Machine builders who automate assembly, loading and palletising need a ready-made three-axis gantry that carries a gripper or tool over a work area. They buy it from a supplier of motion units, bolt it onto two level beams of their own, and add their own guards and cable guides. It must arrive as one matched unit with motors, each connected by a single plug.

The machines run two shifts a day indoors, in dust and light chips. The load must stay up when power fails. Greasing must not mean taking covers off. Later orders will ask for up to 3 m of travel along the beams, which should change only pieces that are cut to length.

About 200 are built a year. It is a middle-priced product: cost counts, but accuracy and uptime count as much. The maker is a linear-motion firm that machines and assembles by hand. It has no foundry, and buys dies or moulds only for shapes that it needs by the hundred.

| Need | Target or limit |
|---|---|
| Payload at the tool face | 70 kg |
| Working travel: along beams, across, upright | 1,250 × 850 × 500 mm at least |
| Speed, same order | 2, 1.4 and 0.8 m/s; 3 m/s along the beams on 3 m versions |
| Acceleration with payload | 3, 3 and 1.5 m/s² |
| Repeatability | 0.1 mm along the beams, 0.02 mm on the others |
| Floor area | 2,500 × 2,300 mm at most |
| Height above the beams, tool raised | 1,550 mm at most |
| Moving parts outside the fixed guides | 150 mm at most |
| Mass without payload | 250 kg at most |
| Tool interface | ISO 9409-1-50-4-M6 |
| Supply | 400 V three-phase |

## Design

**What 70 kg does to each axis**

I call the axes X (along the beams), Y (across) and Z (upright). My mass estimates, payload included, are 90 kg moving on Z, 110 kg on Y and 190 kg on X. I plan for 4 m/s² on X and Y and 2 m/s² on Z, above the targets.

The worst guide load comes with Z fully down, when the tool face hangs 0.82 m below the Y axis. With the payload's centre taken at the tool face, accelerating X then gives 70 × 4 × 0.82 = 230 Nm; the Z frame and a longer gripper add to this. The weight, 130 mm in front of the Y screw, adds 883 N × 0.13 m = 115 Nm.

**Choosing the three axes**

| Choice | Taken | Alternative | Why it loses |
|---|---|---|---|
| X drive | toothed belt | ball screw, 32 × 32 | Permitted speed falls with the square of the span. From 3,100 rpm at 1,165 mm, a 1,250 mm span allows 1.4 m/s and a 3 m span 0.25 m/s |
| X sides | both driven, one motor and a cross shaft | one side driven | 110 kg × 3 m/s² at 1.2 m gives 400 Nm, or 2.8 kN sideways on blocks 140 mm apart |
| | | two motors | a second drive to buy, and the bridge racks if one trips |
| Y drive | ball screw | belt | I expect about 0.05 mm from a belt, against 0.02 mm |
| Y motor | folded back | in line | the motor alone would reach 339 mm outside the guide |
| Z | frame moves, carriage stays | carriage moves | the frame would always hang in the work area |

Two X modules stand 1,436 mm apart. That spacing takes the bridge's roll, so each needs only one size 25 rail with two runner blocks. Those stand 140 mm apart and take the pitch. With Z down near one side, that is at worst (280 N × 0.56 m + 883 N × 0.17 m) / 0.14 m = 2.2 kN on each, besides the weight.

**A bridge on edge**

The Y frame is 200 × 88 mm and stands on edge. Its rails lie 120 mm apart vertically, so the moments above load each of two blocks with 345 / 0.12 / 2 = 1.4 kN. Counting only the two 5 mm flanks, I = 6.2 × 10⁶ mm⁴. A central load of 1,080 N over the 949 mm between brackets then bends it 0.045 mm.

Two hollow angle brackets carry it. The module hangs on one dowel in each, and hooked strips clamp it. Dowels in a hole and a slot locate the other bridge joints, so modules can be exchanged without losing their alignment.

**Belt, pulley and cross shaft**

A 29-tooth AT10 pulley moves the belt 290 mm a turn. The 13 Nm motor works through a 5:1 planetary gearbox and reaches 5 m/s. A 10:1 box would stop at 2.5 m/s, short of the 3 m/s for long versions; 3:1 would leave 760 N rated, only 190 N above the 570 N that 3 m/s² needs, before friction and rotor inertia.

The motor's peak would put 200 Nm on the pulley, so the drive's current is limited to give 80 Nm, or 80 / 0.0462 = 1,730 N at the belts.

The pulley is bored 28 H7 and shrunk onto a 28.04 mm seat over a key, because torque reverses in every cycle. Warming it from 20 to 130 °C opens the bore by 0.07 mm.

The cross shaft is an 82.55 × 3.175 mm tube. With 40 Nm going to the far side its own twist costs 0.06 mm at the pulley; a 60 × 3 mm tube would twist nearly three times as much. The steel shaft ends add about 0.09 mm, and the hubs' elastomer inserts more.

**Torque and thrust**

| Axis | Needed for mass and weight | Rated thrust | Top speed |
|---|---|---|---|
| X | 190 × 4 = 760 N | 1,270 N | 5 m/s |
| Y | 110 × 4 = 440 N | 1,590 N | 1.6 m/s |
| Z | 90 × (9.81 + 2) = 1,063 N | 1,360 N | 1.0 m/s |

Rotating parts and friction come on top. On Z they can use up the rated margin while it speeds up; the motor's 11 Nm peak covers that.

The Y screw has a 32 mm lead. A 20 mm lead would need 4,200 rpm for 1.4 m/s, above the estimated 3,100 rpm whirling limit. A 36:54 belt stage lets the motor turn at 4,500 rpm while the screw turns at 3,000.

Z has a 10 mm lead. Holding 883 N takes 1.4 Nm before losses; a 20 mm lead would take 2.8 Nm, more than the motor's 2.4 Nm rating. The brake holds 5 Nm.

**Keeping chips out and grease in**

A stainless strip, 60 × 0.2 mm, lies on magnets over each X opening. Ramps lift it 5.3 mm through the carriage, and felt wipers press it down again. Y and Z have polyurethane strips that dip under the carriage ribs between acetal guides.

Grease nipples are reached through windows in the frames at mid-travel. These stand open in the model; each needs a slit rubber plug that still lets the grease gun in. The Y and Z frames also have four open holes each, for the key that tightens their runner blocks; these need plain plugs.

**Pieces and how they are made**

| Pieces | Material | Process and what it asks |
|---|---|---|
| Frames, carriages, brackets, connection and cover plates, X end blocks, belt clamps, clamping strips | 6063-T6 | Extruded: slots, chambers and screw ports come from the die; only seats, joint faces and ends are milled |
| Y and Z end blocks, adapter and carriage plates, case and motor flanges | 6061-T6 | Milled from plate or bar: cutter radii in notches |
| X pulleys, idlers | 6061-T6 | Hobbed; turned |
| Cross tube | 6061-T6 | Drawn tube, sawn |
| X shafts, idler axles, motor pulley | C45 | Turned; the pulley is also hobbed |
| Lids, strip plates | 5052-H32 | Laser-cut flat, with no bends |
| Buffer plates | S355 | Laser-cut, tapped |
| X end covers | ABS | Moulded, 800 a year, with draft |
| Strip ramps, shoes, deflectors | Acetal | Moulded, with draft |

Rails are staked into milled seats by rolling down extruded beads, which saves long rows of screws. Rails, runner blocks, ball screws, bearings, motors, gearbox, couplings, belts and buffers are bought. Each die or mould serves at least 200 pieces a year.

**Cables**

Each motor has one M23 socket for power, brake and encoder data. Drives and stop circuit stand in a cabinet. Cable guides are the builder's, as asked.

**Building and servicing it**

1. Stake the rails, run on the carriages, and fit the end blocks.
2. Push each belt end over its toothed clamp and lock both with one sliding keeper. Tension the belt by two screws that draw the idler's axle outward.
3. Push both X carriages to one end, then clamp the cross tube. Fit the X gearbox and motor.
4. Fit brackets, hang Y on its dowels and clamp it. Bolt the second X module down where the bridge puts it, and fit the Y motor with its belt stage.
5. Bolt on Z, complete with its motor and adapter plate. Support it until the adapter plate's screws are tight.

**Check against the brief**

| Target | Verdict |
|---|---|
| Payload 70 kg | drives: met, Z needs 1,063 of 1,360 N; guide and screw life: to be worked out from load ratings and two-shift duty |
| Working travel, 1,250 × 850 × 500 mm | met: 1,401 × 972 × 578 mm, after 100, 64 and 20 mm of overtravel at each end |
| Speed, 2, 1.4 and 0.8 m/s | X and Y met, Z only if its nut and fixed bearing are rated for 4,800 rpm: 5, 1.6 and 1.0 m/s at the motors' limits; at 4 m/s², X reaches 2 m/s within 1 m of travel, and 3 m/s within 2.25 m |
| Acceleration, 3, 3 and 1.5 m/s² | met by calculation: 4, 4 and 2 m/s² |
| Repeatability | to be tested; the Y and Z nuts must first be specified free of play |
| 3 m X version | met in layout: frame, rail, belt, magnets and strip are cut longer |
| Floor area, 2,500 × 2,300 mm | met: 2,278 × 2,052 mm |
| Height, tool raised | met: 1,382 mm to the motor's socket, at the buffer; this leaves 168 mm for plug and cable |
| Moving parts outside guides | met: 108 of 150 mm |
| Mass | 215 kg estimated; to be weighed |
| Load held without power | met: 5 Nm brake against 1.4 Nm |
| Greasing with covers on | met, through the windows |
| Bolting to the beams | the lowest X slots take M6 nuts; clamps aren't in the model yet |
| Two shifts in dust and light chips | to be tested with the windows and key holes plugged |
| Tool interface, supply | met: four M6 on a 50 mm circle; 400 V motors |
| Middle price | not costed; parts and hours must be priced for 200 a year |

**Trade-offs and open points**

- The buffers take a slow overrun or a drive's peak thrust, not a crash at full speed. The drives must watch position and speed near the ends; this stays open until those limits are set and proven.
- Only the current limit protects the X belts from the motor's 200 Nm. It must be locked in the drive before release.
- The Y screw runs at 3,000 rpm against about 3,100 permitted, so Y can hardly be made faster than 1.6 m/s.
- The Y cover plate is held only at its ends. I expect it to move 1.8 mm, bow included, in 3 mm of clearance; this needs a test, and a stiffer plate if it touches.
- The X drive's 5 m/s can't be reached on this travel. That is the price of sharing it with longer versions.

design.py (build123d, millimetres) builds the pieces and their assembly, and ends with product, the parts list, where each made piece names the folder of its shop programs. Its other words: bodies: what moves as one, the first standing still; joins: how the copies of a body hold; joints: a tree, each at 0 in the pose drawn; stops: copies that meet at the end of a range; couples: gears, screws, belts and cables; cables: drawn only; order: each copy with the way it comes from, and how far; show: about six seconds of the product at work; stands: false if it is held, hung or bolted down; mounted: what a wall, door or bench holds; bends: pressed aside as the other moves; carries: the load of its use; yearly: how many are made in a year; spec: the ratings, loads, sizes and flows of such a product; drives: what moves each axis; tools: tool points with their payload; unit: two parts of one bought reducer or screw; tolerances: datums, sizes and fits that matter, by piece. Part 1 of 4:

FILE: design.py
"""Three-axis handling gantry: two belt modules (X), a ball screw module across them (Y) and an upright one (Z)."""
import math
from dataclasses import dataclass, replace
from types import SimpleNamespace as Sizes

from build123d import *


# ---------------------------------------------------------------- standard sizes and hole patterns
BSW = 6.35  # 1/4 inch Whitworth
PITCH = {3: 0.5, 4: 0.7, 5: 0.8, 6: 1, BSW: 1.27, 8: 1.25, 10: 1.5}
TAP_DRILL = {3: 2.5, 4: 3.3, 5: 4.2, 6: 5, BSW: 5.1, 8: 6.8, 10: 8.5}
CLEARANCE = {3: 3.4, 4: 4.5, 5: 5.5, 6: 6.6, 8: 9, 10: 11}
COUNTERBORE = {3: 6.5, 4: 8, 5: 9.5, 6: 11, 8: 14}
HEAD = {3: 5.5, 4: 7, 5: 8.5, 6: 10, 8: 13, 10: 16}  # ISO 4762
HEX_KEY = {3: 2.5, 4: 3, 5: 4, 6: 5, 8: 6, 10: 8}
CONE_HEAD = 2.24  # ISO 10642: head diameter over thread diameter
LEAD_IN = 0.5  # chamfer at each seat and spigot
PILOT_PLAY = 0.04  # comes off each spigot
K6, N7 = 0.01, 0.02  # ISO 286: a bearing's turning ring is so much tight on its shaft, or in its bore
S6 = 0.04  # ISO 286: an X pulley is so much tight on its shaft, so that reversing torque doesn't rock it on its key
GLUE_GAP = 0.3  # on the diameter
DOWEL_SLOT = (8, 6.02)  # length and width, for an ISO 2338 dowel of 6
SEAT_STOCK = 0.5  # extruded on faces that are milled true afterwards
RAIL_SHORT, COVER_SHORT = 1.5, 0.6  # what lies between two end blocks is shorter than its frame, so that they seat on the frame alone
CUTTER_RADIUS = 3.5  # in milled notches and recesses
SHEET, THIN_SHEET = 3.04, 1.9
WAYS = {"+X": (1, 0, 0), "-X": (-1, 0, 0), "+Y": (0, 1, 0), "-Y": (0, -1, 0), "+Z": (0, 0, 1), "-Z": (0, 0, -1)}
UP, DOWN = (Align.CENTER, Align.CENTER, Align.MIN), (Align.CENTER, Align.CENTER, Align.MAX)


@dataclass(frozen=True)
class Holes:
    """Like holes that enter the face at level; each spot gives the two other coordinates, in x, y, z order."""
    face: str
    level: float
    spots: list
    d: float
    depth: float
    through: bool = False
    thread: float = 0
    thread_depth: float = 0
    counterbore: float = 0
    sunk: float = 0
    countersink: float = 0
    fit: bool = False  # H7
    lead_in: float = 0
    slotted: bool = False  # the second of two holes is drawn out into a slot that points at the first
    point: float = 0  # the angle of the drill's point, where a screw bears on it

    def points(self):
        axis = "XYZ".index(self.face[1])
        return [(*spot[:axis], self.level, *spot[axis:]) for spot in self.spots]

    def places(self, below=0):
        return [Location(Plane(point, z_dir=WAYS[self.face]).offset(-below)) for point in self.points()]

    def seats(self):
        """Where the screw heads bear."""
        return self.places(self.sunk)

    def threads(self):
        """As a bought piece lists them."""
        return [{"male": False, "d": self.thread, "pitch": PITCH[self.thread], "from": list(top.position), "to": list(foot.position)}
                for top, foot in zip(self.places(), self.places(self.thread_depth))]


def tapped(face, level, spots, size, depth, through=False):
    return Holes(face, level, spots, TAP_DRILL[size], depth + (0 if through else 2 * PITCH[size]), through, size, depth)


def clearance(face, level, spots, size, depth, sunk=0):
    return Holes(face, level, spots, CLEARANCE[size], depth, True, counterbore=COUNTERBORE[size] if sunk else 0, sunk=sunk)


def countersunk(face, level, spots, size, depth):
    return Holes(face, level, spots, CLEARANCE[size], depth, True, countersink=CONE_HEAD * size)


def reamed(face, level, spots, d, depth, through=False):
    return Holes(face, level, spots, d, depth, through, fit=True)


def hole_and_slot(face, level, spots, depth, through=False):
    """For two dowels that stand in another piece: the reamed hole locates, and the slot clocks and takes up the scatter of their distance."""
    return Holes(face, level, spots, 6, depth, through, fit=True, slotted=True)


def seat(face, level, spot, d, depth, through=False):
    """A bored H7 seat with a lead-in."""
    return Holes(face, level, [spot], d, depth, through, fit=True, lead_in=LEAD_IN)


def pair(a, b):
    return [(-a, b), (a, b)]


def four(a, b, centre=(0, 0)):
    return [(centre[0] + i * a, centre[1] + j * b) for j in (-1, 1) for i in (-1, 1)]


def on_circle(d, centre=(0, 0)):
    """Four spots on a bolt circle, at 45 degrees."""
    return four(d / math.sqrt(8), d / math.sqrt(8), centre)


# ---------------------------------------------------------------- layout
X_SPACING = 1436
X_PLACE, Y_PLACE = 1138, 784  # middles of the X and Y carriages as drawn
Y_BACK, Y_START, Y_LEVEL = 1128, -34, 315  # back face, drive end and middle of the Y frame
Z_TOP = 836  # drive end of the Z frame as drawn

# ---------------------------------------------------------------- ball rails, bearings and rings
RAIL_25 = Sizes(width=23, height=24, foot=4, neck=20, block=(86, 48, 36), gap=6, cap=12, bolts=35, screw=6, thread=11)
RAIL_15 = Sizes(width=15, height=16, foot=3, neck=13, block=(58, 34, 24), gap=4.5, cap=9, bolts=26, screw=4, thread=7)
RAIL_PLAY = 0.03
B6205, B6204, B6004, B6002 = (25, 52, 15), (20, 47, 14), (20, 42, 12), (15, 32, 9)  # bore, outside, width
CIRCLIP = {25: (23.9, 30, 1.2), 20: (19, 23, 1.2), 15: (14.3, 19, 1)}  # DIN 471: groove, outside, thickness
BORE_CIRCLIP = (41, 49.5, 1.75)  # DIN 472, 47: inside, groove, thickness
CIRCLIP_PLAY = 0.1
SHIM = (10, 0.5)  # DIN 988: outside less inside, and the thickness that is picked at assembly to clamp a fixed bearing
KEY, SMALL_KEY = Sizes(width=8, height=7, in_shaft=4, in_hub=3.3), Sizes(width=5, height=5, in_shaft=3, in_hub=2.3)  # DIN 6885 A
WASHER = (6.4, 12, 1.6)  # ISO 7089, M6

# ---------------------------------------------------------------- X module (y from its middle, z from its underside)
X_WIDTH, X_SHOULDER, X_TOP, X_CROWN = 110, 101, 110, 78
X_FRAME, X_BLOCK = 2002, 135
X_LENGTH = X_FRAME + 2 * X_BLOCK
X_SLOTS, X_SLOT = (22, 55, 84), (8, 3, 12, 8.5)  # heights; opening, lip, chamber, depth
X_FOOT_SLOT = (8, 4.5, 14.5, 11.5)  # the lowest takes DIN 508 M6 nuts, which slide in from the tension end
X_OPENING, X_CEILING, X_FLOOR, X_ROOM, X_THROAT = 50, 106.5, 40, 87, 74
X_PORTS = pair(46, 8) + pair(44, 94)
X_DOWELS = pair(48, 38.5)
X_RAIL_BASE = X_FLOOR - RAIL_25.foot
MAGNET = (4.5, 1.5)
STRIP, STRIP_LIFT = (60, 0.2), 5.3
WINDOW, WINDOW_RADIUS = (64, 99), 5  # belt window of both end blocks
PULLEY_X, PULLEY_Z, IDLER_X = 69, 52.5, 2200
AT10 = Sizes(pitch=10, under=1.8, depth=2.5, mouth=7.4, root=5.2, tip=0.6, back=2)  # tooth spaces for an AT10 belt
AT5 = Sizes(pitch=5, under=1.2, depth=1.2, mouth=3.6, root=2.6, tip=0.4, back=1.5)  # tooth spaces for an AT5 belt
X_TEETH, X_BELT_WIDTH, X_PULLEY_WIDTH = 29, 50, 54
SHAFT_D, SHAFT_END, PULLEY_BORE = B6205[0], 24, 28  # bearing seats, coupling ends and pulley seat
COLLAR = (32, 4)  # the shaft's collar on one side of the pulley, and the pulley's hub on the other
LAND = (24.9, 51)  # diameter and end of the land behind each circlip, over which a bearing slides freely
BEARING_IN = X_PULLEY_WIDTH / 2 + COLLAR[1]
BEARING_OUT = BEARING_IN + B6205[2]
DRIVE_SHAFT, FOLLOWER_SHAFT = (-99, 131), (-131, 54)  # ends along y
PULLEY_KEY, COUPLING_KEY = (PULLEY_BORE, 45, 0), (SHAFT_END, 28, -83)  # the shaft's diameter, and length and place along it
BEARING_WALL, END_PLAY = X_WIDTH / 2 - BEARING_OUT, 0.3  # the cap seats on the block, and leaves the bearings this play
CAP = Sizes(d=95, thickness=6, spigot=BEARING_WALL - END_PLAY, room=44, hole=25, bolts=78)
SHAFT_FLANGE = Sizes(d=80, length=20, bolts=60, sunk=6.5)  # closes the follower's drive block where the other has its gear adapter
IDLER = Sizes(width=56, flange=95, rim=2, axle=93.4, screw_y=38, way=(94, 20.5))
IDLER_SEAT, IDLER_BORE = IDLER.width / 2 - B6204[2], B6204[1] - N7
TENSION_PLATE, TENSION_GROOVE = 14, (8, 3)
TENSION_BLOCK = X_BLOCK - TENSION_PLATE
DRIVE_FACE = 3  # where the drive block begins, behind its cover
STRIP_CLAMP, STRIP_CLAMP_X, STRIP_SCREW_Y = (36, 76, 8), 21, 16
BUFFER_PLATE = Sizes(width=84, low=62, high=93, corner=9, thickness=9.53)
X_BUFFER, X_BUFFER_Z, BUFFER_SCREWS = (25, 15, 10), 80, pair(37.5, 72)  # diameter, height and stud
X_GREASE = Sizes(level=X_SLOTS[2], way=4, window=(10, 17))  # the nipples are reached through the +y side at mid-stroke

X_CARRIAGE = Sizes(length=352, width=100, top=137, skirt=103, wing=111, body=72, neck=48.6, deck=105.7, blocks=70, slot_y=40,
                   slot=(8, 3.5, 14, 10.5), channel=(62, 115, 121), void=(54, 124.5, 132.5), tunnel=(51, 89))
X_SEAT = X_RAIL_BASE + RAIL_25.block[2]
# The runner blocks sit in a channel. Both are pushed against its +y flank as they are screwed tight, which sets the carriage and its dowels in line with the rail
X_BLOCK_CHANNEL = Sizes(flank=RAIL_25.block[1] / 2, gap=0.5, foot=X_SEAT - 5)
BELT_CLAMP = Sizes(length=74, width=48, flange=10, foot=73, teeth=7, play=0.3, screws=pair(18, 81))
KEEPER = (X_CARRIAGE.length - 1, X_OPENING - 0.5, 2.66)
RAMP = Sizes(length=22, width=42, wall=2.6, foot=100.5, screws=pair(12, 107))
END_COVER = Sizes(length=68, top=127, wall=2.5, nose=4, radius=2, lip=119.5, screws=pair(43, 116))
WIPER, WIPER_BACK = (12, 58, 16), 4  # felt as cut, which the cover squeezes by a tenth of its height; behind the cover's nose
WIPER_X = END_COVER.length - WIPER_BACK - WIPER[0]
DRAFT, SHUT_OFF = 0.5, 4  # the mould's draft, and the lean of the faces on which its halves shut
SLOT_NUT = Sizes(length=56, width=13.4, height=6.5, pitch=20)


def pulley_d(belt, teeth):
    return round(teeth * belt.pitch / math.pi - belt.under, 1)


X_PULLEY_D = pulley_d(AT10, X_TEETH)
BELT_FACE = PULLEY_Z + X_PULLEY_D / 2  # toothed side of the upper run
IDLER_TRACK = X_PULLEY_D - 2 * AT10.depth  # the belt rides on its teeth there, so its back runs level with that on the pulley
X_FEED = X_TEETH * AT10.pitch  # mm a turn

# ---------------------------------------------------------------- X drive
TUBE_D, TUBE_WALL = 82.55, 3.175
TUBE_HUB = Sizes(d=89, start=97, length=83, split=36, spigot=45, screw=(27, 17), seat=16, turned=15)
TUBE_LENGTH = X_SPACING - 2 * (TUBE_HUB.start + TUBE_HUB.length)
GEAR_ADAPTER = Sizes(width=128, height=96, corner=17, length=80, bore=62, spigot=(68, 2.5), screws=(56, 27), access=(20, 34))
GEARBOX = Sizes(ratio=5, neck=(98, 75), length=150, bolts=85, pilot=2.5, shaft=(25, 27), recess=3, clamp=(23, 12))
GEARBOX_KEY = (GEARBOX.shaft[0], 22, 15)
X_COUPLING = Sizes(d=55, length=56, hub=23, bores=(GEARBOX.shaft[0], SHAFT_END), start=3, screw=6, offset=20, keyed=True)

# Servo motors. The side ribs end at step, the other two at shoulder; the encoder cap is (width, height, arch).
# Each set of four screw heads is (x, y, seat, size)
X_MOTOR = Sizes(name="X", side=150, body=146, rib=98, flange=20, step=211, shoulder=235, length=270, cap=(130, 80, 18), socket=(210, 7), pilot=(130, 3.5),
                bolts=165, screw=10, shaft=(32, 58), bore=120, bearing=(35, 62, 14), torque=13, peak=40, rpm=5200, kw=4.2, grams=17000,
                heads=[(67, 44, 206, 5), (48, 35, 256, 4)], key=None)
Y_MOTOR = Sizes(name="Y", side=116, body=112, rib=66, flange=16, step=175, shoulder=275, length=310, cap=(94, 54, 10), socket=(249, 2), pilot=(95, 3),
                bolts=130, screw=8, shaft=(24, 50), bore=84, bearing=(25, 47, 12), torque=6, peak=20, rpm=4500, kw=2.2, grams=9500, heads=[], key=(36, 28))
Z_MOTOR = Sizes(name="Z", side=82, body=80, rib=50, flange=12, step=108, shoulder=159, length=186, cap=(72, 40, 9), socket=(137, 1), pilot=(50, 2.5),
                bolts=95, screw=6, shaft=(14, 30), bore=62, bearing=(15, 32, 9), torque=2.4, peak=11, rpm=6000, kw=1.1, grams=3700, heads=[], key=None)
SOCKET = Sizes(rise=33, foot=38, elbow=(43, 37), heel=14, reach=30, nose=(26, 22), way=16)  # M23 hybrid socket
EARTH_STUD = 5
MOTOR_ROOMS = Sizes(back=-10, board=-4, bulkhead=4, terminals=38)  # measured from the shoulder

# ---------------------------------------------------------------- bridge
CARRIAGE_PLATE = Sizes(length=270, width=124, thickness=16, x=1101, nuts=105, dowels=120)
BRACKET = Sizes(length=310, height=285, foot=105, toe=(102, 76), slope=(78, 186), head=34, wall=17, sole=22,
                slot=(8, 3, 14, 9), starts=(-84, 1175), screws=(-78, -28), screw_y=36, relief=(120, 205, 1.5))
BRACKET_Z = X_CARRIAGE.top + CARRIAGE_PLATE.thickness
CLAMPING_STRIP = Sizes(length=190, height=18, thickness=17.5, hook=(7.5, 5), heel=(2.5, 0.5), pitch=60, screw=9.5)
ADAPTER = Sizes(width=195, height=270, thickness=15, corner=30, y_screws=(85, 76), z_screws=(47, 118), y_dowel=40, z_dowel=(25, 95))

# ---------------------------------------------------------------- Y and Z modules (x along, y across, z from the back face)
Y = Sizes(name="Y", length=1460, width=200, depth=88, wall=5, floor=23, trough=(30, 13), axis=47, rail=RAIL_25, rail_y=60, slot=24, access=8,
          side_slot=(8, 3, 13, 10), side_slot_z=12, ports=((80, 11), (87.5, 78)), port=8, port_boss=8, dowel=(28.5, 6.5),
          voids=[[(-24, 3.5), (24, 3.5), (24, 9.5), (-24, 9.5)], [(33, 3.5), (72, 3.5), (72, 15), (41, 15), (33, 9)]], mark=-39,
          carriage=254, boss=35, crown=(27, 80), wing=(87, 68), blocks=76, block_seat=7, rib_screw=8, rib_pitch=105, grease=61, nut_way=(5, 69),
          push=Sizes(gap=0.5, wall=7, screw=5, length=8, below=6),
          screw_d=32, lead=32, nut=Sizes(d=50, length=74, flange=(80, 62, 14), bolts=65, screw=8), passage=36, buffer=(50, 46),
          fixed=(20, 52, 28), shoulder=14, locknut=(32, 10), journal=(16, 113), floating=B6004, drive_block=50, end_block=41, grip=24,
          plate=(276, 22), motor=Y_MOTOR)
Z = Sizes(name="Z", length=916, width=145, depth=64, wall=4, floor=17, trough=(23, 8), axis=34, rail=RAIL_15, rail_y=44, slot=17, access=6,
          side_slot=(6, 2.5, 9, 8), side_slot_z=10, ports=((57, 8.5), (64, 56)), port=5, port_boss=5.5, dowel=(18, 4),
          voids=[[(27, 3), (51, 3), (51, 10.5), (32, 10.5), (27, 6.5)]], mark=None,
          carriage=196, boss=26, crown=(22, 58), wing=(64, 48.5), blocks=68, block_seat=5, rib_screw=6, rib_pitch=80, grease=43, nut_way=(4, 48),
          push=Sizes(gap=0.3, wall=4, screw=4, length=4, below=4),
          screw_d=25, lead=10, nut=Sizes(d=40, length=54, flange=(62, 48, 10), bolts=51, screw=6), passage=28, buffer=(40, 46),
          fixed=(15, 45, 25), shoulder=12, locknut=(25, 8), journal=(12, 77), floating=B6002, drive_block=46, end_block=36, grip=28,
          plate=(260, 19), motor=Z_MOTOR)
Y.place, Z.place = Y_PLACE - Y_START, Z_TOP - Y_LEVEL  # the carriage's middle, from the drive end
LIP, RIB_PROUD, SENSOR_GROOVE = 3, 1, (3, 3, 4)  # the groove: width, depth, and below the face
DECK, COVER_PORT, COVER_BULB = 10, 5, 4  # below the face
# The long Y cover plate sways when X speeds up. Carriage and connection plate are relieved for it, and its bulbs are chamfered and widened inward
COVER_RELIEF = Sizes(depth=2, chamfer=3.5, rib=2)
# A polyurethane strip lies taut under both lips of each slot, between two walls that guide its edges. Inside the carriage it runs clear of all
# metal, between a shoe above it and a deflector below. Levels are measured from the face, and knees from the carriage's end
SEAL = Sizes(thickness=1, overlap=1.5, play=0.5, wall=5, low=14, tunnel=(13, 17), knees=(4, 23), radius=8, bite=0.15, tail=3, slot=10)
DEFLECTOR = Sizes(length=26, width=14, wall=2.6, root=18, foot=26, screws=(3.75, 22))
SHOE = Sizes(length=7, sole=3.5, screws=7.2)
STRIP_PLATE, STRIP_RECESS = 16, 21  # lengths
BUFFER_SEAT, FLOAT_WALL, FLOAT_STEP, FLOAT_END = 4, 8, 9, 4
NUT_FLOAT = 0.2  # on the diameter: the nut centres itself on the screw before it is tightened
SEALING_CAP = Sizes(height=7, wall=2, grip=0.2)
NOTCH_PLAY, BLOCK_RADIUS, GREASE_WINDOW = (2.5, 1), 2, 12  # the notches are so much wider and deeper than the slots' chambers
GREASE_PORT, FLANKS = 2.5, (("-Y", -1), ("+Y", 1))  # each runner block is greased from its own side, and the nut with one of them
TOOL_PLATE = Sizes(length=130, thickness=14, corner=18, pilot=(42, 2), screws=(42, 11))
TOOL_FLANGE = Sizes(bolts=50, screw=6, recess=(31.5, 6), dowel=6)  # ISO 9409-1-50-4-M6
# The X modules' undersides. z = 0 is the tool face as drawn, and no floor: the user's substructure is 500 high at least
BASE = Z.length + Z.end_block + TOOL_PLATE.thickness - Z_TOP

CASE = Sizes(ends=(-299, 50), height=120, depth=66, base=14, leg=6, boss=(37, 49, 8.5), groove=(3, 2.3, 2), centres=217,
             screws=(34, 45), guides=pair(34, 33), guide_slot=(6.1, 9), travel=6, passage=36, lid_screws=pair(55.5, 43) + [(0, 7)])
CASE_FLANGE = Sizes(length=90, width=112, thickness=13, bolts=66, jacks=12)
SIDE_DRIVE = Sizes(teeth=(36, 54), belt=25, width=28, level=36, step=(48, 1.5), flange=62)
TAPER_BUSH = Sizes(d=38.2, length=22.3, angle=4, screw=12.7)  # size 1108; each is set flush with its shaft's end, which lines the pulleys up
JACKING_HOLE = Sizes(d=6.6, depth=10, point=118)  # size 1108; its depth is measured from the bush's face
SCREW_KEY = (20, 12)  # length, and middle from the Y screw's end
BUSH_GRIP, FLANGE_SHEET, STAKED_RIM = 0.02, 1, (49.4, 0.1)  # the rim: its diameter, and the stock that it takes
Z_FLANGE = Sizes(side=65, corner=3, length=70, plate=12, bore=47, screws=22, grip=25)
# The Z coupling rests on the screw's end, and leaves the motor's shaft 1 mm of end room
Z_COUPLING = Sizes(d=40, length=50, hub=20, bores=(Z.journal[0], Z_MOTOR.shaft[0]), start=10, screw=6, offset=14.5, keyed=False)
PLATE_CORNER = 2


def stroke_ends(m):
    """The carriage's middle where it meets the two buffers. The nut sits at its far end, which shortens the screw's span to the floating bearings."""
    return m.buffer[1] + m.carriage / 2, m.length - m.buffer[1] - m.nut.flange[2] - m.carriage / 2


# ---------------------------------------------------------------- features that the pieces share
def drill(patterns):
    """Cuts hole patterns into the part that is being built."""
    for holes in patterns.values():
        with Locations(*holes.places()):
            Cylinder(holes.d / 2, holes.depth, align=DOWN, mode=Mode.SUBTRACT)
            if holes.thread:
                Cylinder(holes.thread / 2, holes.thread_depth, align=DOWN, mode=Mode.SUBTRACT)
            if holes.counterbore:
                Cylinder(holes.counterbore / 2, holes.sunk, align=DOWN, mode=Mode.SUBTRACT)
            if mouth := holes.countersink or holes.lead_in and holes.d + 2 * holes.lead_in:
                Cone(holes.d / 2, mouth / 2, (mouth - holes.d) / 2, align=DOWN, mode=Mode.SUBTRACT)
        if holes.point:
            with Locations(*holes.places(holes.depth)):
                Cone(0, holes.d / 2, holes.d / 2 / math.tan(math.radians(holes.point / 2)), align=DOWN, mode=Mode.SUBTRACT)
        if holes.slotted:
            first, second = map(Vector, holes.points())
            with BuildSketch(Plane(second, second - first, WAYS[holes.face])) as slot:
                SlotOverall(*DOWEL_SLOT)
            extrude(slot.sketch, -holes.depth, mode=Mode.SUBTRACT)


def flipped(points):
    return [(-a, b) for a, b in reversed(points)]


def symmetric(half):
    return half + flipped(half)


def band(width, low, high):
    return symmetric([(width / 2, low), (width / 2, high)])


def t_slot(slot, face, middle, inward=-1):
    """Corners of a T-slot in an upright face, from below."""
    opening, lip, chamber, depth = slot
    side = [(0, opening), (lip, opening), (lip, chamber), (depth, chamber)]
    return [(face + inward * d, middle - w / 2) for d, w in side] + [(face + inward * d, middle + w / 2) for d, w in reversed(side)]


def top_slot(slot, face, middle):
    """Corners of a T-slot in a top face, from the right."""
    return [(a, b) for b, a in reversed(t_slot(slot, face, middle))]


def rounded(points, radius):
    with BuildSketch() as sketch:
        Polygon(*points, align=None)
        fillet(sketch.vertices(), radius)
    return sketch.sketch


def rounded_box(width, height, radius, centre=(0, 0)):
    with BuildSketch() as sketch:
        with Locations(centre):
            RectangleRounded(width, height, radius)
    return sketch.sketch


def extrusion(outline, voids=(), ports=(), port_d=0):
    """The section of an extruded profile, with its chambers and screw ports."""
    with BuildSketch() as sketch:
        add(rounded(outline, 0.5))
        for void in voids:
            add(rounded(void, 1.2), mode=Mode.SUBTRACT)
        if ports:
            with Locations(*ports):
                Circle(port_d / 2, mode=Mode.SUBTRACT)
    return sketch.sketch


def along_x(section, start, end, mode=Mode.ADD):
    extrude(Plane.YZ.offset(start) * section, end - start, dir=(1, 0, 0), mode=mode)


def along_y(section, start, end, mode=Mode.ADD):
    extrude(Plane.XZ.offset(-start) * section, end - start, dir=(0, 1, 0), mode=mode)


def along_z(section, start, end, mode=Mode.ADD):
    extrude(Plane.XY.offset(start) * section, end - start, dir=(0, 0, 1), mode=mode)


def polygon(points):
    with BuildSketch() as sketch:
        Polygon(*points, align=None)
    return sketch.sketch


def turn(profile, mode=Mode.ADD):
    """Revolves a profile of (diameter, z) about the z axis."""
    revolve(Plane.XZ * polygon([(d / 2, z) for d, z in profile]), Axis.Z, mode=mode)


def sleeve(bore, outside, start, end, mode=Mode.ADD):
    turn([(bore, start), (outside, start), (outside, end), (bore, end)], mode)


def make_ring(bore, outside, length):
    with BuildPart() as ring:
        sleeve(bore, outside, 0, length)
    return ring.part


def tooth_space(belt, teeth, height):
    """A tooth space on the x axis, up to height over its root."""
    root, flare = pulley_d(belt, teeth) / 2 - belt.depth, (belt.mouth - belt.root) / 2 / belt.depth
    half = [(root, belt.root / 2), (root + height, belt.root / 2 + flare * height)]
    return polygon([(r, -w) for r, w in half] + half[::-1])


def toothed_section(belt, teeth):
    """A hobbed pulley, with its tooth tips rounded."""
    radius = pulley_d(belt, teeth) / 2
    with BuildSketch() as sketch:
        Circle(radius)
        with PolarLocations(0, teeth):
            add(tooth_space(belt, teeth, 2 * belt.depth), mode=Mode.SUBTRACT)
        fillet([v for v in sketch.vertices() if math.hypot(v.X, v.Y) > radius - 0.01], belt.tip)
    return sketch.sketch


def key_for(d):
    return KEY if d > 22 else SMALL_KEY


def key_floor(d):
    return d / 2 - key_for(d).in_shaft


def keyway(d, length, place):
    with BuildSketch() as sketch:
        with Locations((0, place)):
            SlotOverall(length, key_for(d).width, rotation=90)
    return sketch.sketch


def hub_keyway(d, start, end, way=1):
    """Cuts a keyway into a bore on the z axis, toward +x or -x."""
    along_z(polygon(band(key_for(d).width, 0, d / 2 + key_for(d).in_hub)).rotate(Axis.Z, -90 * way), start, end, Mode.SUBTRACT)


# ---------------------------------------------------------------- X module
def x_envelope(side=()):
    """Half of the outline that frame and end blocks share."""
    return [(X_WIDTH / 2, 0), *side, (X_WIDTH / 2, X_SHOULDER), (X_CROWN / 2 + 2, X_SHOULDER), (X_CROWN / 2, X_TOP)]


def rail_groove(rail, staked):
    """One flank, from the floor. It is extruded upright with a bead and with stock; the seat is milled, and the bead is rolled down over the rail's foot."""
    side, overhang = rail.width / 2, (rail.width - rail.neck) / 2
    return [(side - overhang, 0), (side, -rail.foot)] if staked else [(side + rail.foot, 0), (side - SEAT_STOCK, overhang), (side - SEAT_STOCK, SEAT_STOCK - rail.foot)]


def mill_rail_seat(rail, y, floor, length):
    along_x(polygon([(y + a, z) for a, z in band(rail.width, floor - rail.foot, floor + rail.foot)]), 0, length, Mode.SUBTRACT)


def x_frame_section(staked=True):
    edge, rebate = X_OPENING / 2, X_TOP - MAGNET[1]
    outside = x_envelope([corner for slot, z in zip((X_FOOT_SLOT, X_SLOT, X_SLOT), X_SLOTS) for corner in t_slot(slot, X_WIDTH / 2, z)])
    lip = [(edge + MAGNET[0], X_TOP), (edge + MAGNET[0], rebate), (edge, rebate), (edge, X_CEILING)]
    room = [(X_THROAT / 2, X_CEILING), (X_THROAT / 2, 92), (X_ROOM / 2, 85.5), (X_ROOM / 2, X_FLOOR), *[(y, X_FLOOR + z) for y, z in rail_groove(RAIL_25, staked)]]
    belt_return, under_rail = band(56, 3, 13), band(34, 16.5, 31.5)
    side, corner = [(20.5, 16.5), (40.5, 16.5), (40.5, 35), (20.5, 35)], [(31.5, 3.5), (40, 3.5), (40, 13), (31.5, 13)]
    return extrusion(symmetric(outside + lip + room), [belt_return, under_rail, side, flipped(side), corner, flipped(corner)], X_PORTS, TAP_DRILL[6])


X_FRAME_HOLES = {
    "drive end ports": tapped("-X", 0, X_PORTS, 6, 20),
    "drive end dowels": reamed("-X", 0, X_DOWELS, 5, 9),
    "tension end ports": tapped("+X", X_FRAME, X_PORTS, 6, 20),
    "tension end dowels": reamed("+X", X_FRAME, X_DOWELS, 5, 9),
    "grease windows": Holes("+Y", X_WIDTH / 2, [(X_FRAME / 2 + x, z) for x, z in pair(X_CARRIAGE.blocks, X_GREASE.level)], *X_GREASE.window, True),
}


def make_x_frame(staked=True):
    with BuildPart() as frame:
        along_x(x_frame_section(staked), 0, X_FRAME)
        if not staked:
            mill_rail_seat(RAIL_25, 0, X_FLOOR, X_FRAME)
        drill(X_FRAME_HOLES)
    return frame.part


def belt_window():
    return rounded_box(*WINDOW, WINDOW_RADIUS, (0, PULLEY_Z))


def drive_block_section():
    with BuildSketch() as sketch:
        add(extrusion(symmetric(x_envelope())))
        add(belt_window(), mode=Mode.SUBTRACT)
    return sketch.sketch


PULLEY_SPOT = (PULLEY_X, PULLEY_Z)
X_BLOCK_GRIP = 44  # metal under the heads of the screws into the frame
DRIVE_COVER_SCREWS = four(45, 12, (0, PULLEY_Z))
ADAPTER_RECESS = GEAR_ADAPTER.spigot[1] + 0.5
DRIVE_BLOCK_HOLES = {
    "frame screws": clearance("-X", DRIVE_FACE, X_PORTS, 6, X_BLOCK - DRIVE_FACE, X_BLOCK - DRIVE_FACE - X_BLOCK_GRIP),
    "cover screws": tapped("-X", DRIVE_FACE, DRIVE_COVER_SCREWS, 3, 8),
    "dowels": reamed("+X", X_BLOCK, X_DOWELS, 5, 9),
    "buffer plate screws": tapped("+X", X_BLOCK, BUFFER_SCREWS, 5, 12),
    "bearing seats": seat("+Y", X_WIDTH / 2, PULLEY_SPOT, B6205[1], X_WIDTH / 2 + BEARING_OUT),
    "cap screws": tapped("+Y", X_WIDTH / 2, on_circle(CAP.bolts, PULLEY_SPOT), 4, 12),
    "shaft opening": Holes("-Y", -X_WIDTH / 2, [PULLEY_SPOT], CAP.room, BEARING_WALL, True),
    "adapter pilot": seat("-Y", -X_WIDTH / 2, PULLEY_SPOT, GEAR_ADAPTER.spigot[0], ADAPTER_RECESS),
    "shaft flange screws": tapped("-Y", ADAPTER_RECESS - X_WIDTH / 2, on_circle(SHAFT_FLANGE.bolts, PULLEY_SPOT), 4, 11),
    "adapter screws": tapped("-Y", -X_WIDTH / 2, four(*GEAR_ADAPTER.screws, PULLEY_SPOT), 6, 13),
    "strip screws": tapped("+Z", X_TOP, [(STRIP_CLAMP_X, y) for y in (-STRIP_SCREW_Y, STRIP_SCREW_Y)], 4, X_TOP - PULLEY_Z - WINDOW[1] / 2, True),
}


def make_drive_block():
    with BuildPart() as block:
        along_x(drive_block_section(), DRIVE_FACE, X_BLOCK)
        drill(DRIVE_BLOCK_HOLES)
    return block.part


def x_end_outline():
    return rounded(symmetric(x_envelope()), 1)


DRIVE_COVER_HOLES = {"screws": countersunk("+Z", SHEET, DRIVE_COVER_SCREWS, 3, SHEET)}


def make_drive_cover():
    with BuildPart() as cover:
        along_z(x_end_outline(), 0, SHEET)
        drill(DRIVE_COVER_HOLES)
    return cover.part


CAP_HOLES = {"screws": countersunk("+Z", CAP.thickness, on_circle(CAP.bolts), 4, CAP.thickness)}


def cap_profile(hole):
    spigot, c = B6205[1] - PILOT_PLAY, LEAD_IN
    return [(hole, 0), (CAP.room, 0), (CAP.room, -CAP.spigot), (spigot - 2 * c, -CAP.spigot), (spigot, c - CAP.spigot), (spigot, 0),
            (CAP.d, 0), (CAP.d, CAP.thickness - c), (CAP.d - 2 * c, CAP.thickness), (hole, CAP.thickness)]


def make_bearing_cap(hole=CAP.hole):
    with BuildPart() as cap:
        turn(cap_profile(hole))
        drill(CAP_HOLES)
    return cap.part


def make_blind_cap():
    return make_bearing_cap(hole=0)


def shaft_flange_profile():
    s, c, (pilot, height) = SHAFT_FLANGE, LEAD_IN, GEAR_ADAPTER.spigot
    pilot -= PILOT_PLAY
    return [(CAP.hole, -height), (pilot - 2 * c, -height), (pilot, c - height), (pilot, 0), (s.d, 0), (s.d, s.length - c), (s.d - 2 * c, s.length), (CAP.hole, s.length)]


SHAFT_FLANGE_HOLES = {"screws": clearance("+Z", SHAFT_FLANGE.length, on_circle(SHAFT_FLANGE.bolts), 4, SHAFT_FLANGE.length + GEAR_ADAPTER.spigot[1], SHAFT_FLANGE.sunk)}


def make_shaft_flange():
    with BuildPart() as flange:
        turn(shaft_flange_profile())
        drill(SHAFT_FLANGE_HOLES)
    return flange.part


def make_drive_pulley():
    """It is shut in between the shaft's collar and, with its hub, one bearing."""
    end = X_PULLEY_WIDTH / 2
    with BuildPart() as pulley:
        along_z(toothed_section(AT10, X_TEETH), -end, end)
        sleeve(0, COLLAR[0], -BEARING_IN, -end)
        drill({"bore": seat("+Z", end, (0, 0), PULLEY_BORE, end + BEARING_IN, True)})
        hub_keyway(PULLEY_BORE, -BEARING_IN, end)
    return pulley.part


def circlip_grooves(d, inner):
    """Root diameter, and the ends of two grooves that begin at -inner and inner."""
    width = CIRCLIP[d][2] + CIRCLIP_PLAY
    return CIRCLIP[d][0], [(-inner - width, -inner), (inner, inner + width)]


def rod_profile(d, start, end):
    return [(0, start), (d - 2, start), (d, start + 1), (d, end - 1), (d - 2, end), (0, end)]


def shaft_end(reach):
    """Diameters and places from a pulley shaft's tip to its circlip groove: a bearing is tight only on its own seat."""
    land, end = LAND
    return [(SHAFT_END - 2, reach), (SHAFT_END, reach - 1), (SHAFT_END, end + 1), (land, end), (land, BEARING_OUT + CIRCLIP[SHAFT_D][2]), (SHAFT_D + K6, BEARING_OUT)]


def shaft_halves(ends):
    """Both profiles, each from its tip up to the collar."""
    tight, step, collar = SHAFT_D + K6, LEAD_IN - BEARING_IN, X_PULLEY_WIDTH / 2
    pulley_side = [(d, -z) for d, z in shaft_end(-ends[0])] + [(tight, step), (PULLEY_BORE - 2, step), (PULLEY_BORE + S6, step + 1), (PULLEY_BORE + S6, collar), (COLLAR[0], collar)]
    return pulley_side, shaft_end(ends[1]) + [(tight, BEARING_IN), (COLLAR[0], BEARING_IN)]


def make_pulley_shaft(ends, keys):
    (root, grooves), (pulley_side, collar_side) = circlip_grooves(SHAFT_D, BEARING_OUT), shaft_halves(ends)
    with BuildPart() as shaft:
        turn([(0, ends[0]), *pulley_side, *reversed(collar_side), (0, ends[1])])
        for groove in grooves:
            sleeve(root, SHAFT_D + 1, *groove, Mode.SUBTRACT)
        for key in keys:
            along_x(keyway(*key), key_floor(key[0]), key[0], Mode.SUBTRACT)
    return shaft.part


def make_drive_shaft():
    return make_pulley_shaft(DRIVE_SHAFT, [PULLEY_KEY, COUPLING_KEY])


def make_follower_shaft():
    return make_pulley_shaft(FOLLOWER_SHAFT, [PULLEY_KEY])


def tension_outline():
    (width, depth), side, z = TENSION_GROOVE, X_WIDTH / 2, X_SLOTS[2]
    groove = [(side, z - width / 2), (side - depth, z - width / 2), (side - depth, z + width / 2), (side, z + width / 2)]
    return symmetric(x_envelope(t_slot(X_FOOT_SLOT, side, X_SLOTS[0]) + groove))


def tension_block_section():
    with BuildSketch() as sketch:
        add(extrusion(tension_outline()))
        add(belt_window(), mode=Mode.SUBTRACT)
        add(rounded_box(*IDLER.way, 1, (0, PULLEY_Z)), mode=Mode.SUBTRACT)
    return sketch.sketch


TENSION_PLATE_SCREWS = four(46, 16, (0, PULLEY_Z))
TENSION_BLOCK_HOLES = {
    "frame screws": clearance("+X", TENSION_BLOCK, X_PORTS, 6, TENSION_BLOCK, TENSION_BLOCK - X_BLOCK_GRIP),
    "plate screws": tapped("+X", TENSION_BLOCK, TENSION_PLATE_SCREWS, 5, 14),
    "dowels": reamed("-X", 0, X_DOWELS, 5, 9),
    "buffer plate screws": tapped("-X", 0, BUFFER_SCREWS, 5, 12),
    "strip screws": tapped("+Z", X_TOP, [(X_BLOCK - STRIP_CLAMP_X, y) for y in (-STRIP_SCREW_Y, STRIP_SCREW_Y)], 4, X_TOP - PULLEY_Z - WINDOW[1] / 2, True),
    "switch holes": tapped("+Z", X_TOP, [(56, -34.5), (78, -34.5)], 4, 5),
}


def make_tension_block():
    with BuildPart() as block:
        along_x(tension_block_section(), 0, TENSION_BLOCK)
        drill(TENSION_BLOCK_HOLES)
    return block.part


NUT_NOTCH = (X_FOOT_SLOT[2] + 0.5, X_FOOT_SLOT[3] + 0.5)  # width and depth


def nut_notches(side, level, width, depth):
    """An open notch in either flank, through which slot nuts pass."""
    with BuildSketch() as sketch:
        with Locations(*pair(side, level)):
            RectangleRounded(2 * depth, width, CUTTER_RADIUS)
    return sketch.sketch


def tension_plate_outline():
    """The block's outline, with open notches for its T-slots, and grooves and shoulders rounded for the cutter."""
    with BuildSketch() as sketch:
        Polygon(*symmetric(x_envelope()), align=None)
        add(nut_notches(X_WIDTH / 2, X_SLOTS[0], *NUT_NOTCH), mode=Mode.SUBTRACT)
        with Locations(*pair(X_WIDTH / 2 + 1, X_SLOTS[2])):
            Circle(TENSION_GROOVE[0] / 2, mode=Mode.SUBTRACT)
        fillet([v for v in sketch.vertices() if math.isclose(v.Y, X_SHOULDER) and abs(v.X) < X_WIDTH / 2 - 1], CUTTER_RADIUS)
        fillet([v for v in sketch.vertices() if math.isclose(v.Y, X_TOP) or math.isclose(abs(v.X), X_WIDTH / 2)], 1)
    return sketch.sketch


TENSION_PLATE_HOLES = {
    "block screws": clearance("+X", TENSION_PLATE, TENSION_PLATE_SCREWS, 5, TENSION_PLATE, 5.5),
    "tension screws": clearance("+X", TENSION_PLATE, pair(IDLER.screw_y, PULLEY_Z), 8, TENSION_PLATE, 8),
    **{f"lock screw {face}": tapped(face, way * X_WIDTH / 2, [(TENSION_PLATE - 4, PULLEY_Z)], 4, X_WIDTH / 2 - IDLER.screw_y - 6, True) for face, way in FLANKS},
}
LOCK_SCREW = 10  # set screws that bear on the heads of the tension screws


def make_tension_plate():
    with BuildPart() as plate:
        along_x(tension_plate_outline(), 0, TENSION_PLATE)
        drill(TENSION_PLATE_HOLES)
    return plate.part


IDLER_GROOVES = [(-IDLER_SEAT, BORE_CIRCLIP[2] + CIRCLIP_PLAY - IDLER_SEAT), (IDLER_SEAT - BORE_CIRCLIP[2] - CIRCLIP_PLAY, IDLER_SEAT)]


def make_idler():
    end, bore, c = IDLER.width / 2, IDLER_BORE, LEAD_IN
    with BuildPart() as idler:
        turn([(bore, c - end), (bore + 2 * c, -end), (IDLER.flange, -end), (IDLER.flange, end), (bore + 2 * c, end), (bore, end - c)])
        sleeve(IDLER_TRACK, IDLER.flange + 1, IDLER.rim - end, end - IDLER.rim, Mode.SUBTRACT)
        for groove in IDLER_GROOVES:
            sleeve(bore - 1, BORE_CIRCLIP[1], *groove, Mode.SUBTRACT)
    return idler.part


AXLE_HOLES = {"tension screws": tapped("+X", B6204[0] / 2, [(0, -IDLER.screw_y), (0, IDLER.screw_y)], 8, B6204[0], True)}


def make_idler_axle():
    root, grooves = circlip_grooves(B6204[0], IDLER.width / 2)
    with BuildPart() as axle:
        turn(rod_profile(B6204[0], -IDLER.axle / 2, IDLER.axle / 2))
        for groove in grooves:
            sleeve(root, B6204[0] + 1, *groove, Mode.SUBTRACT)
        drill(AXLE_HOLES)
    return axle.part


def buffer_plate_outline():
    p = BUFFER_PLATE
    return rounded(symmetric([(p.width / 2, p.low), (p.width / 2, p.high - p.corner), (p.width / 2 - p.corner, p.high)]), 3)


BUFFER_PLATE_HOLES = {
    "screws": clearance("+Z", BUFFER_PLATE.thickness, BUFFER_SCREWS, 5, BUFFER_PLATE.thickness),
    "buffer": tapped("+Z", BUFFER_PLATE.thickness, [(0, X_BUFFER_Z)], 6, BUFFER_PLATE.thickness, True),
}


def make_buffer_plate():
    with BuildPart() as plate:
        along_z(buffer_plate_outline(), 0, BUFFER_PLATE.thickness)
        drill(BUFFER_PLATE_HOLES)
    return plate.part


def strip_clamp_section():
    length, _, height = STRIP_CLAMP
    return extrusion(symmetric([(length / 2, 0), (length / 2, height - 2), (length / 2 - 2, height)]))


STRIP_CLAMP_HOLES = {"screws": countersunk("+Z", STRIP_CLAMP[2], [(0, -STRIP_SCREW_Y), (0, STRIP_SCREW_Y)], 4, STRIP_CLAMP[2])}


def make_strip_clamp():
    with BuildPart() as clamp:
        along_y(strip_clamp_section(), -STRIP_CLAMP[1] / 2, STRIP_CLAMP[1] / 2)
        drill(STRIP_CLAMP_HOLES)
    return clamp.part


def x_carriage_section():
    """As extruded, with stock on the underside, in the runner blocks' channel and on the top."""
    c, flank, foot = X_CARRIAGE, X_BLOCK_CHANNEL.flank - SEAT_STOCK, X_BLOCK_CHANNEL.foot - SEAT_STOCK
    skirt, under, top = X_CROWN / 2 + 3, X_SEAT - SEAT_STOCK, c.top + SEAT_STOCK
    slot = [(y, top if z == c.top else z) for y, z in top_slot(c.slot, c.top, c.slot_y)]
    half = [(flank, under), (flank, foot), (c.body / 2, foot), (c.body / 2, c.deck), (c.neck / 2, c.deck), (c.neck / 2, c.wing),
            (skirt, c.wing), (skirt, c.skirt), (c.width / 2, c.skirt), (c.width / 2, top), *slot]
    with BuildSketch() as sketch:
        add(extrusion(symmetric(half), [band(*c.channel), band(*c.void)]))
        add(rounded(band(*c.tunnel, BELT_FACE + AT10.back + KEEPER[2] + BELT_CLAMP.play), 0.5), mode=Mode.SUBTRACT)
    return sketch.sketch


def block_screws(rail, centres):
    return [spot for centre in centres for spot in four(rail.bolts / 2, rail.bolts / 2, centre)]


X_BLOCK_SPOTS = pair(X_CARRIAGE.blocks, 0)
CLAMP_SEAT, CLAMP_RECESS = X_CARRIAGE.length / 2 - BELT_CLAMP.flange, X_CARRIAGE.tunnel[1] + 0.5
X_ENDS = {"-X": -1, "+X": 1}
X_CARRIAGE_HOLES = {
    "runner block screws": clearance("+Z", X_CARRIAGE.top, block_screws(RAIL_25, X_BLOCK_SPOTS), 6, X_CARRIAGE.top - X_SEAT, X_CARRIAGE.top - X_SEAT - 12),
    **{f"belt clamp screws {face}": tapped(face, way * CLAMP_SEAT, BELT_CLAMP.screws, 6, 12) for face, way in X_ENDS.items()},
    "switching cam screws": tapped("-Y", -X_CARRIAGE.width / 2, [(-111, 118), (-16, 118)], 6, 8),
    "switching cam pin": Holes("-Y", -X_CARRIAGE.width / 2, [(0, 118)], 4, 8),
    "plate dowels": hole_and_slot("+Z", X_CARRIAGE.top, [(CARRIAGE_PLATE.x - X_PLACE + x, y) for x, y in pair(CARRIAGE_PLATE.dowels, 0)], X_CARRIAGE.top - X_CARRIAGE.void[2], True),
    "grease nipples": tapped("+Y", X_CARRIAGE.body / 2, pair(X_CARRIAGE.blocks, X_GREASE.level), 6, 8),
    "grease ways": Holes("+Y", X_CARRIAGE.body / 2, pair(X_CARRIAGE.blocks, X_GREASE.level), X_GREASE.way, X_CARRIAGE.body / 2 + 2),
    "grease outlets": Holes("-Z", X_SEAT, X_BLOCK_SPOTS, GREASE_PORT, X_GREASE.level - X_SEAT),
    **{f"{name} screws {face}": tapped(face, way * X_CARRIAGE.length / 2, spots, 3, 9)
       for name, spots in (("ramp", RAMP.screws), ("cover", END_COVER.screws)) for face, way in X_ENDS.items()},
}


def make_x_carriage():
    c, channel, end = X_CARRIAGE, X_BLOCK_CHANNEL, X_CARRIAGE.length / 2
    free = -channel.flank - channel.gap
    with BuildPart() as carriage:
        along_x(x_carriage_section(), -end, end)
        for level in (channel.foot - SEAT_STOCK, c.top):
            along_x(polygon(band(c.width, level, level + SEAT_STOCK)), -end, end, Mode.SUBTRACT)
        along_x(polygon([(free, channel.foot), (channel.flank, channel.foot), (channel.flank, X_SEAT), (free, X_SEAT)]), -end, end, Mode.SUBTRACT)
        for start in (-end, CLAMP_SEAT):
            along_x(polygon(band(c.body, channel.foot, CLAMP_RECESS)), start, start + BELT_CLAMP.flange, Mode.SUBTRACT)
        drill(X_CARRIAGE_HOLES)
    return carriage.part


def belt_clamp_section():
    """A toothed tongue in the carriage's tunnel, with room above it to push a belt's end in over the teeth; x = 0 is the carriage's end."""
    c, floor, root = BELT_CLAMP, X_CARRIAGE.tunnel[1], BELT_FACE - AT10.depth
    spaces = [((c.teeth - 1) / 2 - k) * AT10.pitch - c.length / 2 for k in range(c.teeth)]
    teeth = [corner for x in spaces for corner in [(x + AT10.mouth / 2, BELT_FACE), (x + AT10.root / 2, root), (x - AT10.root / 2, root), (x - AT10.mouth / 2, BELT_FACE)]]
    return extrusion([(-c.length, floor), (-c.flange, floor), (-c.flange, c.foot), (0, c.foot), (0, BELT_FACE), *teeth, (-c.length, BELT_FACE)])


BELT_CLAMP_HOLES = {"screws": clearance("+X", 0, BELT_CLAMP.screws, 6, BELT_CLAMP.flange)}


def make_belt_clamp():
    with BuildPart() as clamp:
        along_y(belt_clamp_section(), -BELT_CLAMP.width / 2, BELT_CLAMP.width / 2)
        drill(BELT_CLAMP_HOLES)
    return clamp.part


def keeper_outline():
    return rounded_box(*KEEPER[:2], 6)


def make_belt_keeper():
    """Slid in over both ends of the belt, it fills the tunnel and locks them in the clamps' teeth; the two strip ramps shut it in."""
    with BuildPart() as keeper:
        along_z(keeper_outline(), 0, KEEPER[2])
    return keeper.part


def bent(points, bends):
    """A polygon in which some corners, given as {corner: radius}, are rounded."""
    with BuildSketch() as sketch:
        Polygon(*points, align=None)
        for corner, radius in bends.items():
            fillet(sketch.vertices().sort_by_distance((*corner, 0))[0], radius)
    return sketch.sketch


def guide(section, width):
    """A moulded strip guide: parted in its middle, with draft to both ends."""
    extrude(Plane.XZ * section, width / 2, both=True, taper=DRAFT)


RAMP_TOP = X_TOP + STRIP_LIFT
RAMP_HOLES = {"screws": clearance("+X", RAMP.wall, RAMP.screws, 3, RAMP.wall)}


def make_strip_ramp(holes=RAMP_HOLES):
    w = RAMP.wall
    tip = RAMP_TOP - STRIP_LIFT * (RAMP.length - w) / (WIPER_X - w)
    with BuildPart() as ramp:
        guide(polygon([(0, RAMP.foot), (w, RAMP.foot), (w, RAMP_TOP - w), (RAMP.length, tip - w), (RAMP.length, tip), (w, RAMP_TOP), (0, RAMP_TOP)]), RAMP.width)
        drill(holes)
    return ramp.part


def cover_body(inset):
    """The end cover's outside, or with an inset the room in it."""
    c, foot = END_COVER, X_CARRIAGE.skirt
    with BuildPart() as body:
        with BuildSketch(Plane.XY.offset(foot)):
            with Locations((c.length / 2, 0)):
                Rectangle(c.length - 2 * inset, X_CARRIAGE.width - 2 * inset)
        extrude(amount=c.top - inset - foot, taper=DRAFT)
        chamfer(body.edges().group_by(Axis.Z)[-1].sort_by(Axis.X)[-1], c.nose - inset / 2)
        fillet([edge for edge in body.edges() if edge.center().Z > foot + 1], c.radius - inset / 3)
    return body.part


def cover_openings(beyond=0):
    """What the core leaves open under the end cover's front and rear walls; the mould parts along their edges, so their sides lean."""
    c, foot, lean = END_COVER, X_CARRIAGE.skirt - 2, math.tan(math.radians(SHUT_OFF))
    inside, channel, wing, roof = X_CARRIAGE.width / 2 - c.wall - 0.2, X_CARRIAGE.channel[0] / 2, X_CARRIAGE.wing, RAMP_TOP + 2
    side = lambda top: [(inside, foot), (inside - lean * (top - foot), top)]
    rear = [*side(wing), (channel + lean * (roof - wing), wing), (channel, roof)]
    with BuildPart() as openings:
        along_x(rounded(symmetric(rear), 1), -beyond, 2 * c.wall)
        along_x(rounded(symmetric(side(c.lip)), 1), c.length - 2 * c.wall, c.length + beyond)
    return openings.part


END_COVER_HOLES = {"screws": clearance("-X", 0, END_COVER.screws, 3, END_COVER.wall + 1)}


def make_end_cover(holes=END_COVER_HOLES):
    with BuildPart() as cover:
        add(cover_body(0))
        add(cover_body(END_COVER.wall), mode=Mode.SUBTRACT)
        add(cover_openings(), mode=Mode.SUBTRACT)
        drill(holes)
    return cover.part


def wiper_outline():
    return rounded_box(*WIPER[1:], 1, (0, WIPER[2] / 2))


def make_wiper():
    with BuildPart() as wiper:
        along_z(wiper_outline(), 0, WIPER[0])
    return wiper.part


def ribbon(path, thickness):
    return polygon(path + [(x, z + thickness) for x, z in reversed(path)])

def make_cover_strip():
    """Stainless strip as it lies: lifted over both ramps, and held down by the wipers."""
    half = X_CARRIAGE.length / 2
    hump = [(half + RAMP.wall, RAMP_TOP), (half + WIPER_X, X_TOP)]
    path = [(DRIVE_FACE + 2, X_TOP), *[(X_PLACE + x, z) for x, z in flipped(hump) + hump], (X_LENGTH - DRIVE_FACE - 2, X_TOP)]
    with BuildPart() as strip:
        along_y(ribbon(path, STRIP[1]), -STRIP[0] / 2, STRIP[0] / 2)
        drill({"screws": clearance("+Z", X_TOP + 1, four(X_LENGTH / 2 - STRIP_CLAMP_X, STRIP_SCREW_Y, (X_LENGTH / 2, 0)), 4, 2)})
    return strip.part


def make_magnet_strip():
    with BuildPart() as magnet:
        Box(X_FRAME - 2 * RAIL_SHORT, MAGNET[0] - 0.6, MAGNET[1], align=DOWN)
    return magnet.part


def belt_loop(first, second, centres):
    lean = (first - second) / centres
    across = math.sqrt(1 - lean * lean)
    with BuildSketch() as sketch:
        Circle(first)
        with Locations((centres, 0)):
            Circle(second)
        runs = [(first * lean, first * across), (centres + second * lean, second * across)]
        Polygon(*runs, *[(x, -y) for x, y in reversed(runs)], align=None)
    return sketch.sketch


def make_belt(belt, first_d, second_d, centres, width):
    """A toothed belt, drawn as a closed loop of its corded back on the pulleys' tips."""
    with BuildPart() as loop:
        along_z(belt_loop(first_d / 2 + belt.back, second_d / 2 + belt.back, centres), -width / 2, width / 2)
        along_z(belt_loop(first_d / 2, second_d / 2, centres), -width / 2, width / 2, Mode.SUBTRACT)
    return loop.part


def make_x_belt():
    """Its teeth are drawn only where it rides on them, round the smooth idler."""
    centres, count, pitch = IDLER_X - PULLEY_X, X_TEETH // 2, 360 / X_TEETH
    with BuildSketch() as teeth:
        with Locations((centres, 0)), PolarLocations(0, count, (1 - count) * pitch / 2, count * pitch):
            add(tooth_space(AT10, X_TEETH, AT10.depth))
    with BuildPart() as belt:
        add(make_belt(AT10, X_PULLEY_D, X_PULLEY_D, centres, X_BELT_WIDTH))
        along_z(teeth.sketch, -X_BELT_WIDTH / 2, X_BELT_WIDTH / 2)
    return belt.part


# ---------------------------------------------------------------- X drive
def gear_adapter_outline():
    a = GEAR_ADAPTER
    with BuildSketch() as sketch:
        Rectangle(a.width, a.height)
        chamfer(sketch.vertices(), a.corner)
        fillet(sketch.vertices(), 2)
    return sketch.sketch


GEAR_ADAPTER_HOLES = {
    "bore": seat("+Z", GEAR_ADAPTER.length, (0, 0), GEAR_ADAPTER.bore, GEAR_ADAPTER.length + GEAR_ADAPTER.spigot[1], True),
    "block screws": clearance("+Z", GEAR_ADAPTER.length, four(*GEAR_ADAPTER.screws), 6, GEAR_ADAPTER.length, GEAR_ADAPTER.length - 49),
    "gearbox screws": clearance("-Z", 0, on_circle(GEARBOX.bolts), 6, GEAR_ADAPTER.length, GEAR_ADAPTER.length - 20),
    "coupling access": Holes("+Y", GEAR_ADAPTER.height / 2, pair(*GEAR_ADAPTER.access), 10, 34),
}


def spigot(d, length):
    """A pilot below z = 0, with its lead-in."""
    d -= PILOT_PLAY
    turn([(0, 0), (d, 0), (d, LEAD_IN - length), (d - 2 * LEAD_IN, -length), (0, -length)])


def make_gear_adapter():
    with BuildPart() as adapter:
        along_z(gear_adapter_outline(), 0, GEAR_ADAPTER.length)
        spigot(*GEAR_ADAPTER.spigot)
        drill(GEAR_ADAPTER_HOLES)
    return adapter.part


TUBE_BORE = TUBE_D - 2 * TUBE_WALL


def make_tube():
    return make_ring(TUBE_BORE, TUBE_D, TUBE_LENGTH)


HUB_SCREWS = pair(*TUBE_HUB.screw)
HUB_HOLES = {"screws": tapped("+Y", 0, HUB_SCREWS, 8, 18)}
SHELL_HOLES = {"screws": clearance("+Y", TUBE_HUB.d / 2, HUB_SCREWS, 8, TUBE_HUB.d / 2, TUBE_HUB.d / 2 - TUBE_HUB.seat)}
SHELL_GAP = 0.5


def make_tube_hub():
    """Bought line shaft coupling; its elastomer insert is not drawn."""
    h = TUBE_HUB
    end = h.length + h.spigot
    with BuildPart() as hub:
        turn([(SHAFT_END, 0), (h.d - 2, 0), (h.d, 1), (h.d, h.length - 3), (TUBE_D, h.length), (TUBE_BORE - GLUE_GAP, h.length), (TUBE_BORE - GLUE_GAP, end - 1),
              (TUBE_BORE - 2, end), (TUBE_BORE - 10, end), (TUBE_BORE - 10, h.split + 12), (SHAFT_END, h.split + 12)])
        Box(h.d, h.d, h.split, align=(Align.CENTER, Align.MIN, Align.MIN), mode=Mode.SUBTRACT)
        drill(HUB_HOLES)
    return hub.part


def make_hub_shell():
    h = TUBE_HUB
    with BuildPart() as shell:
        turn([(SHAFT_END, 0), (h.d - 2, 0), (h.d, 1), (h.d, h.split - SHELL_GAP), (SHAFT_END, h.split - SHELL_GAP)])
        split(bisect_by=Plane.ZX.offset(SHELL_GAP))
        drill(SHELL_HOLES)
    return shell.part


# ---------------------------------------------------------------- bridge
def carriage_plate_outline():
    return rounded_box(CARRIAGE_PLATE.length, CARRIAGE_PLATE.width, PLATE_CORNER)


FOOT_SCREWS = [(x, y) for x in BRACKET.screws for y in (-BRACKET.screw_y, BRACKET.screw_y)]
FOOT_DOWELS = [(sum(BRACKET.screws) / 2, y) for y in (-BRACKET.screw_y, BRACKET.screw_y)]
SLOT_NUT_SPOTS = four(CARRIAGE_PLATE.nuts, X_CARRIAGE.slot_y)
PLATE_TO_BRACKET = Y_BACK - CARRIAGE_PLATE.x
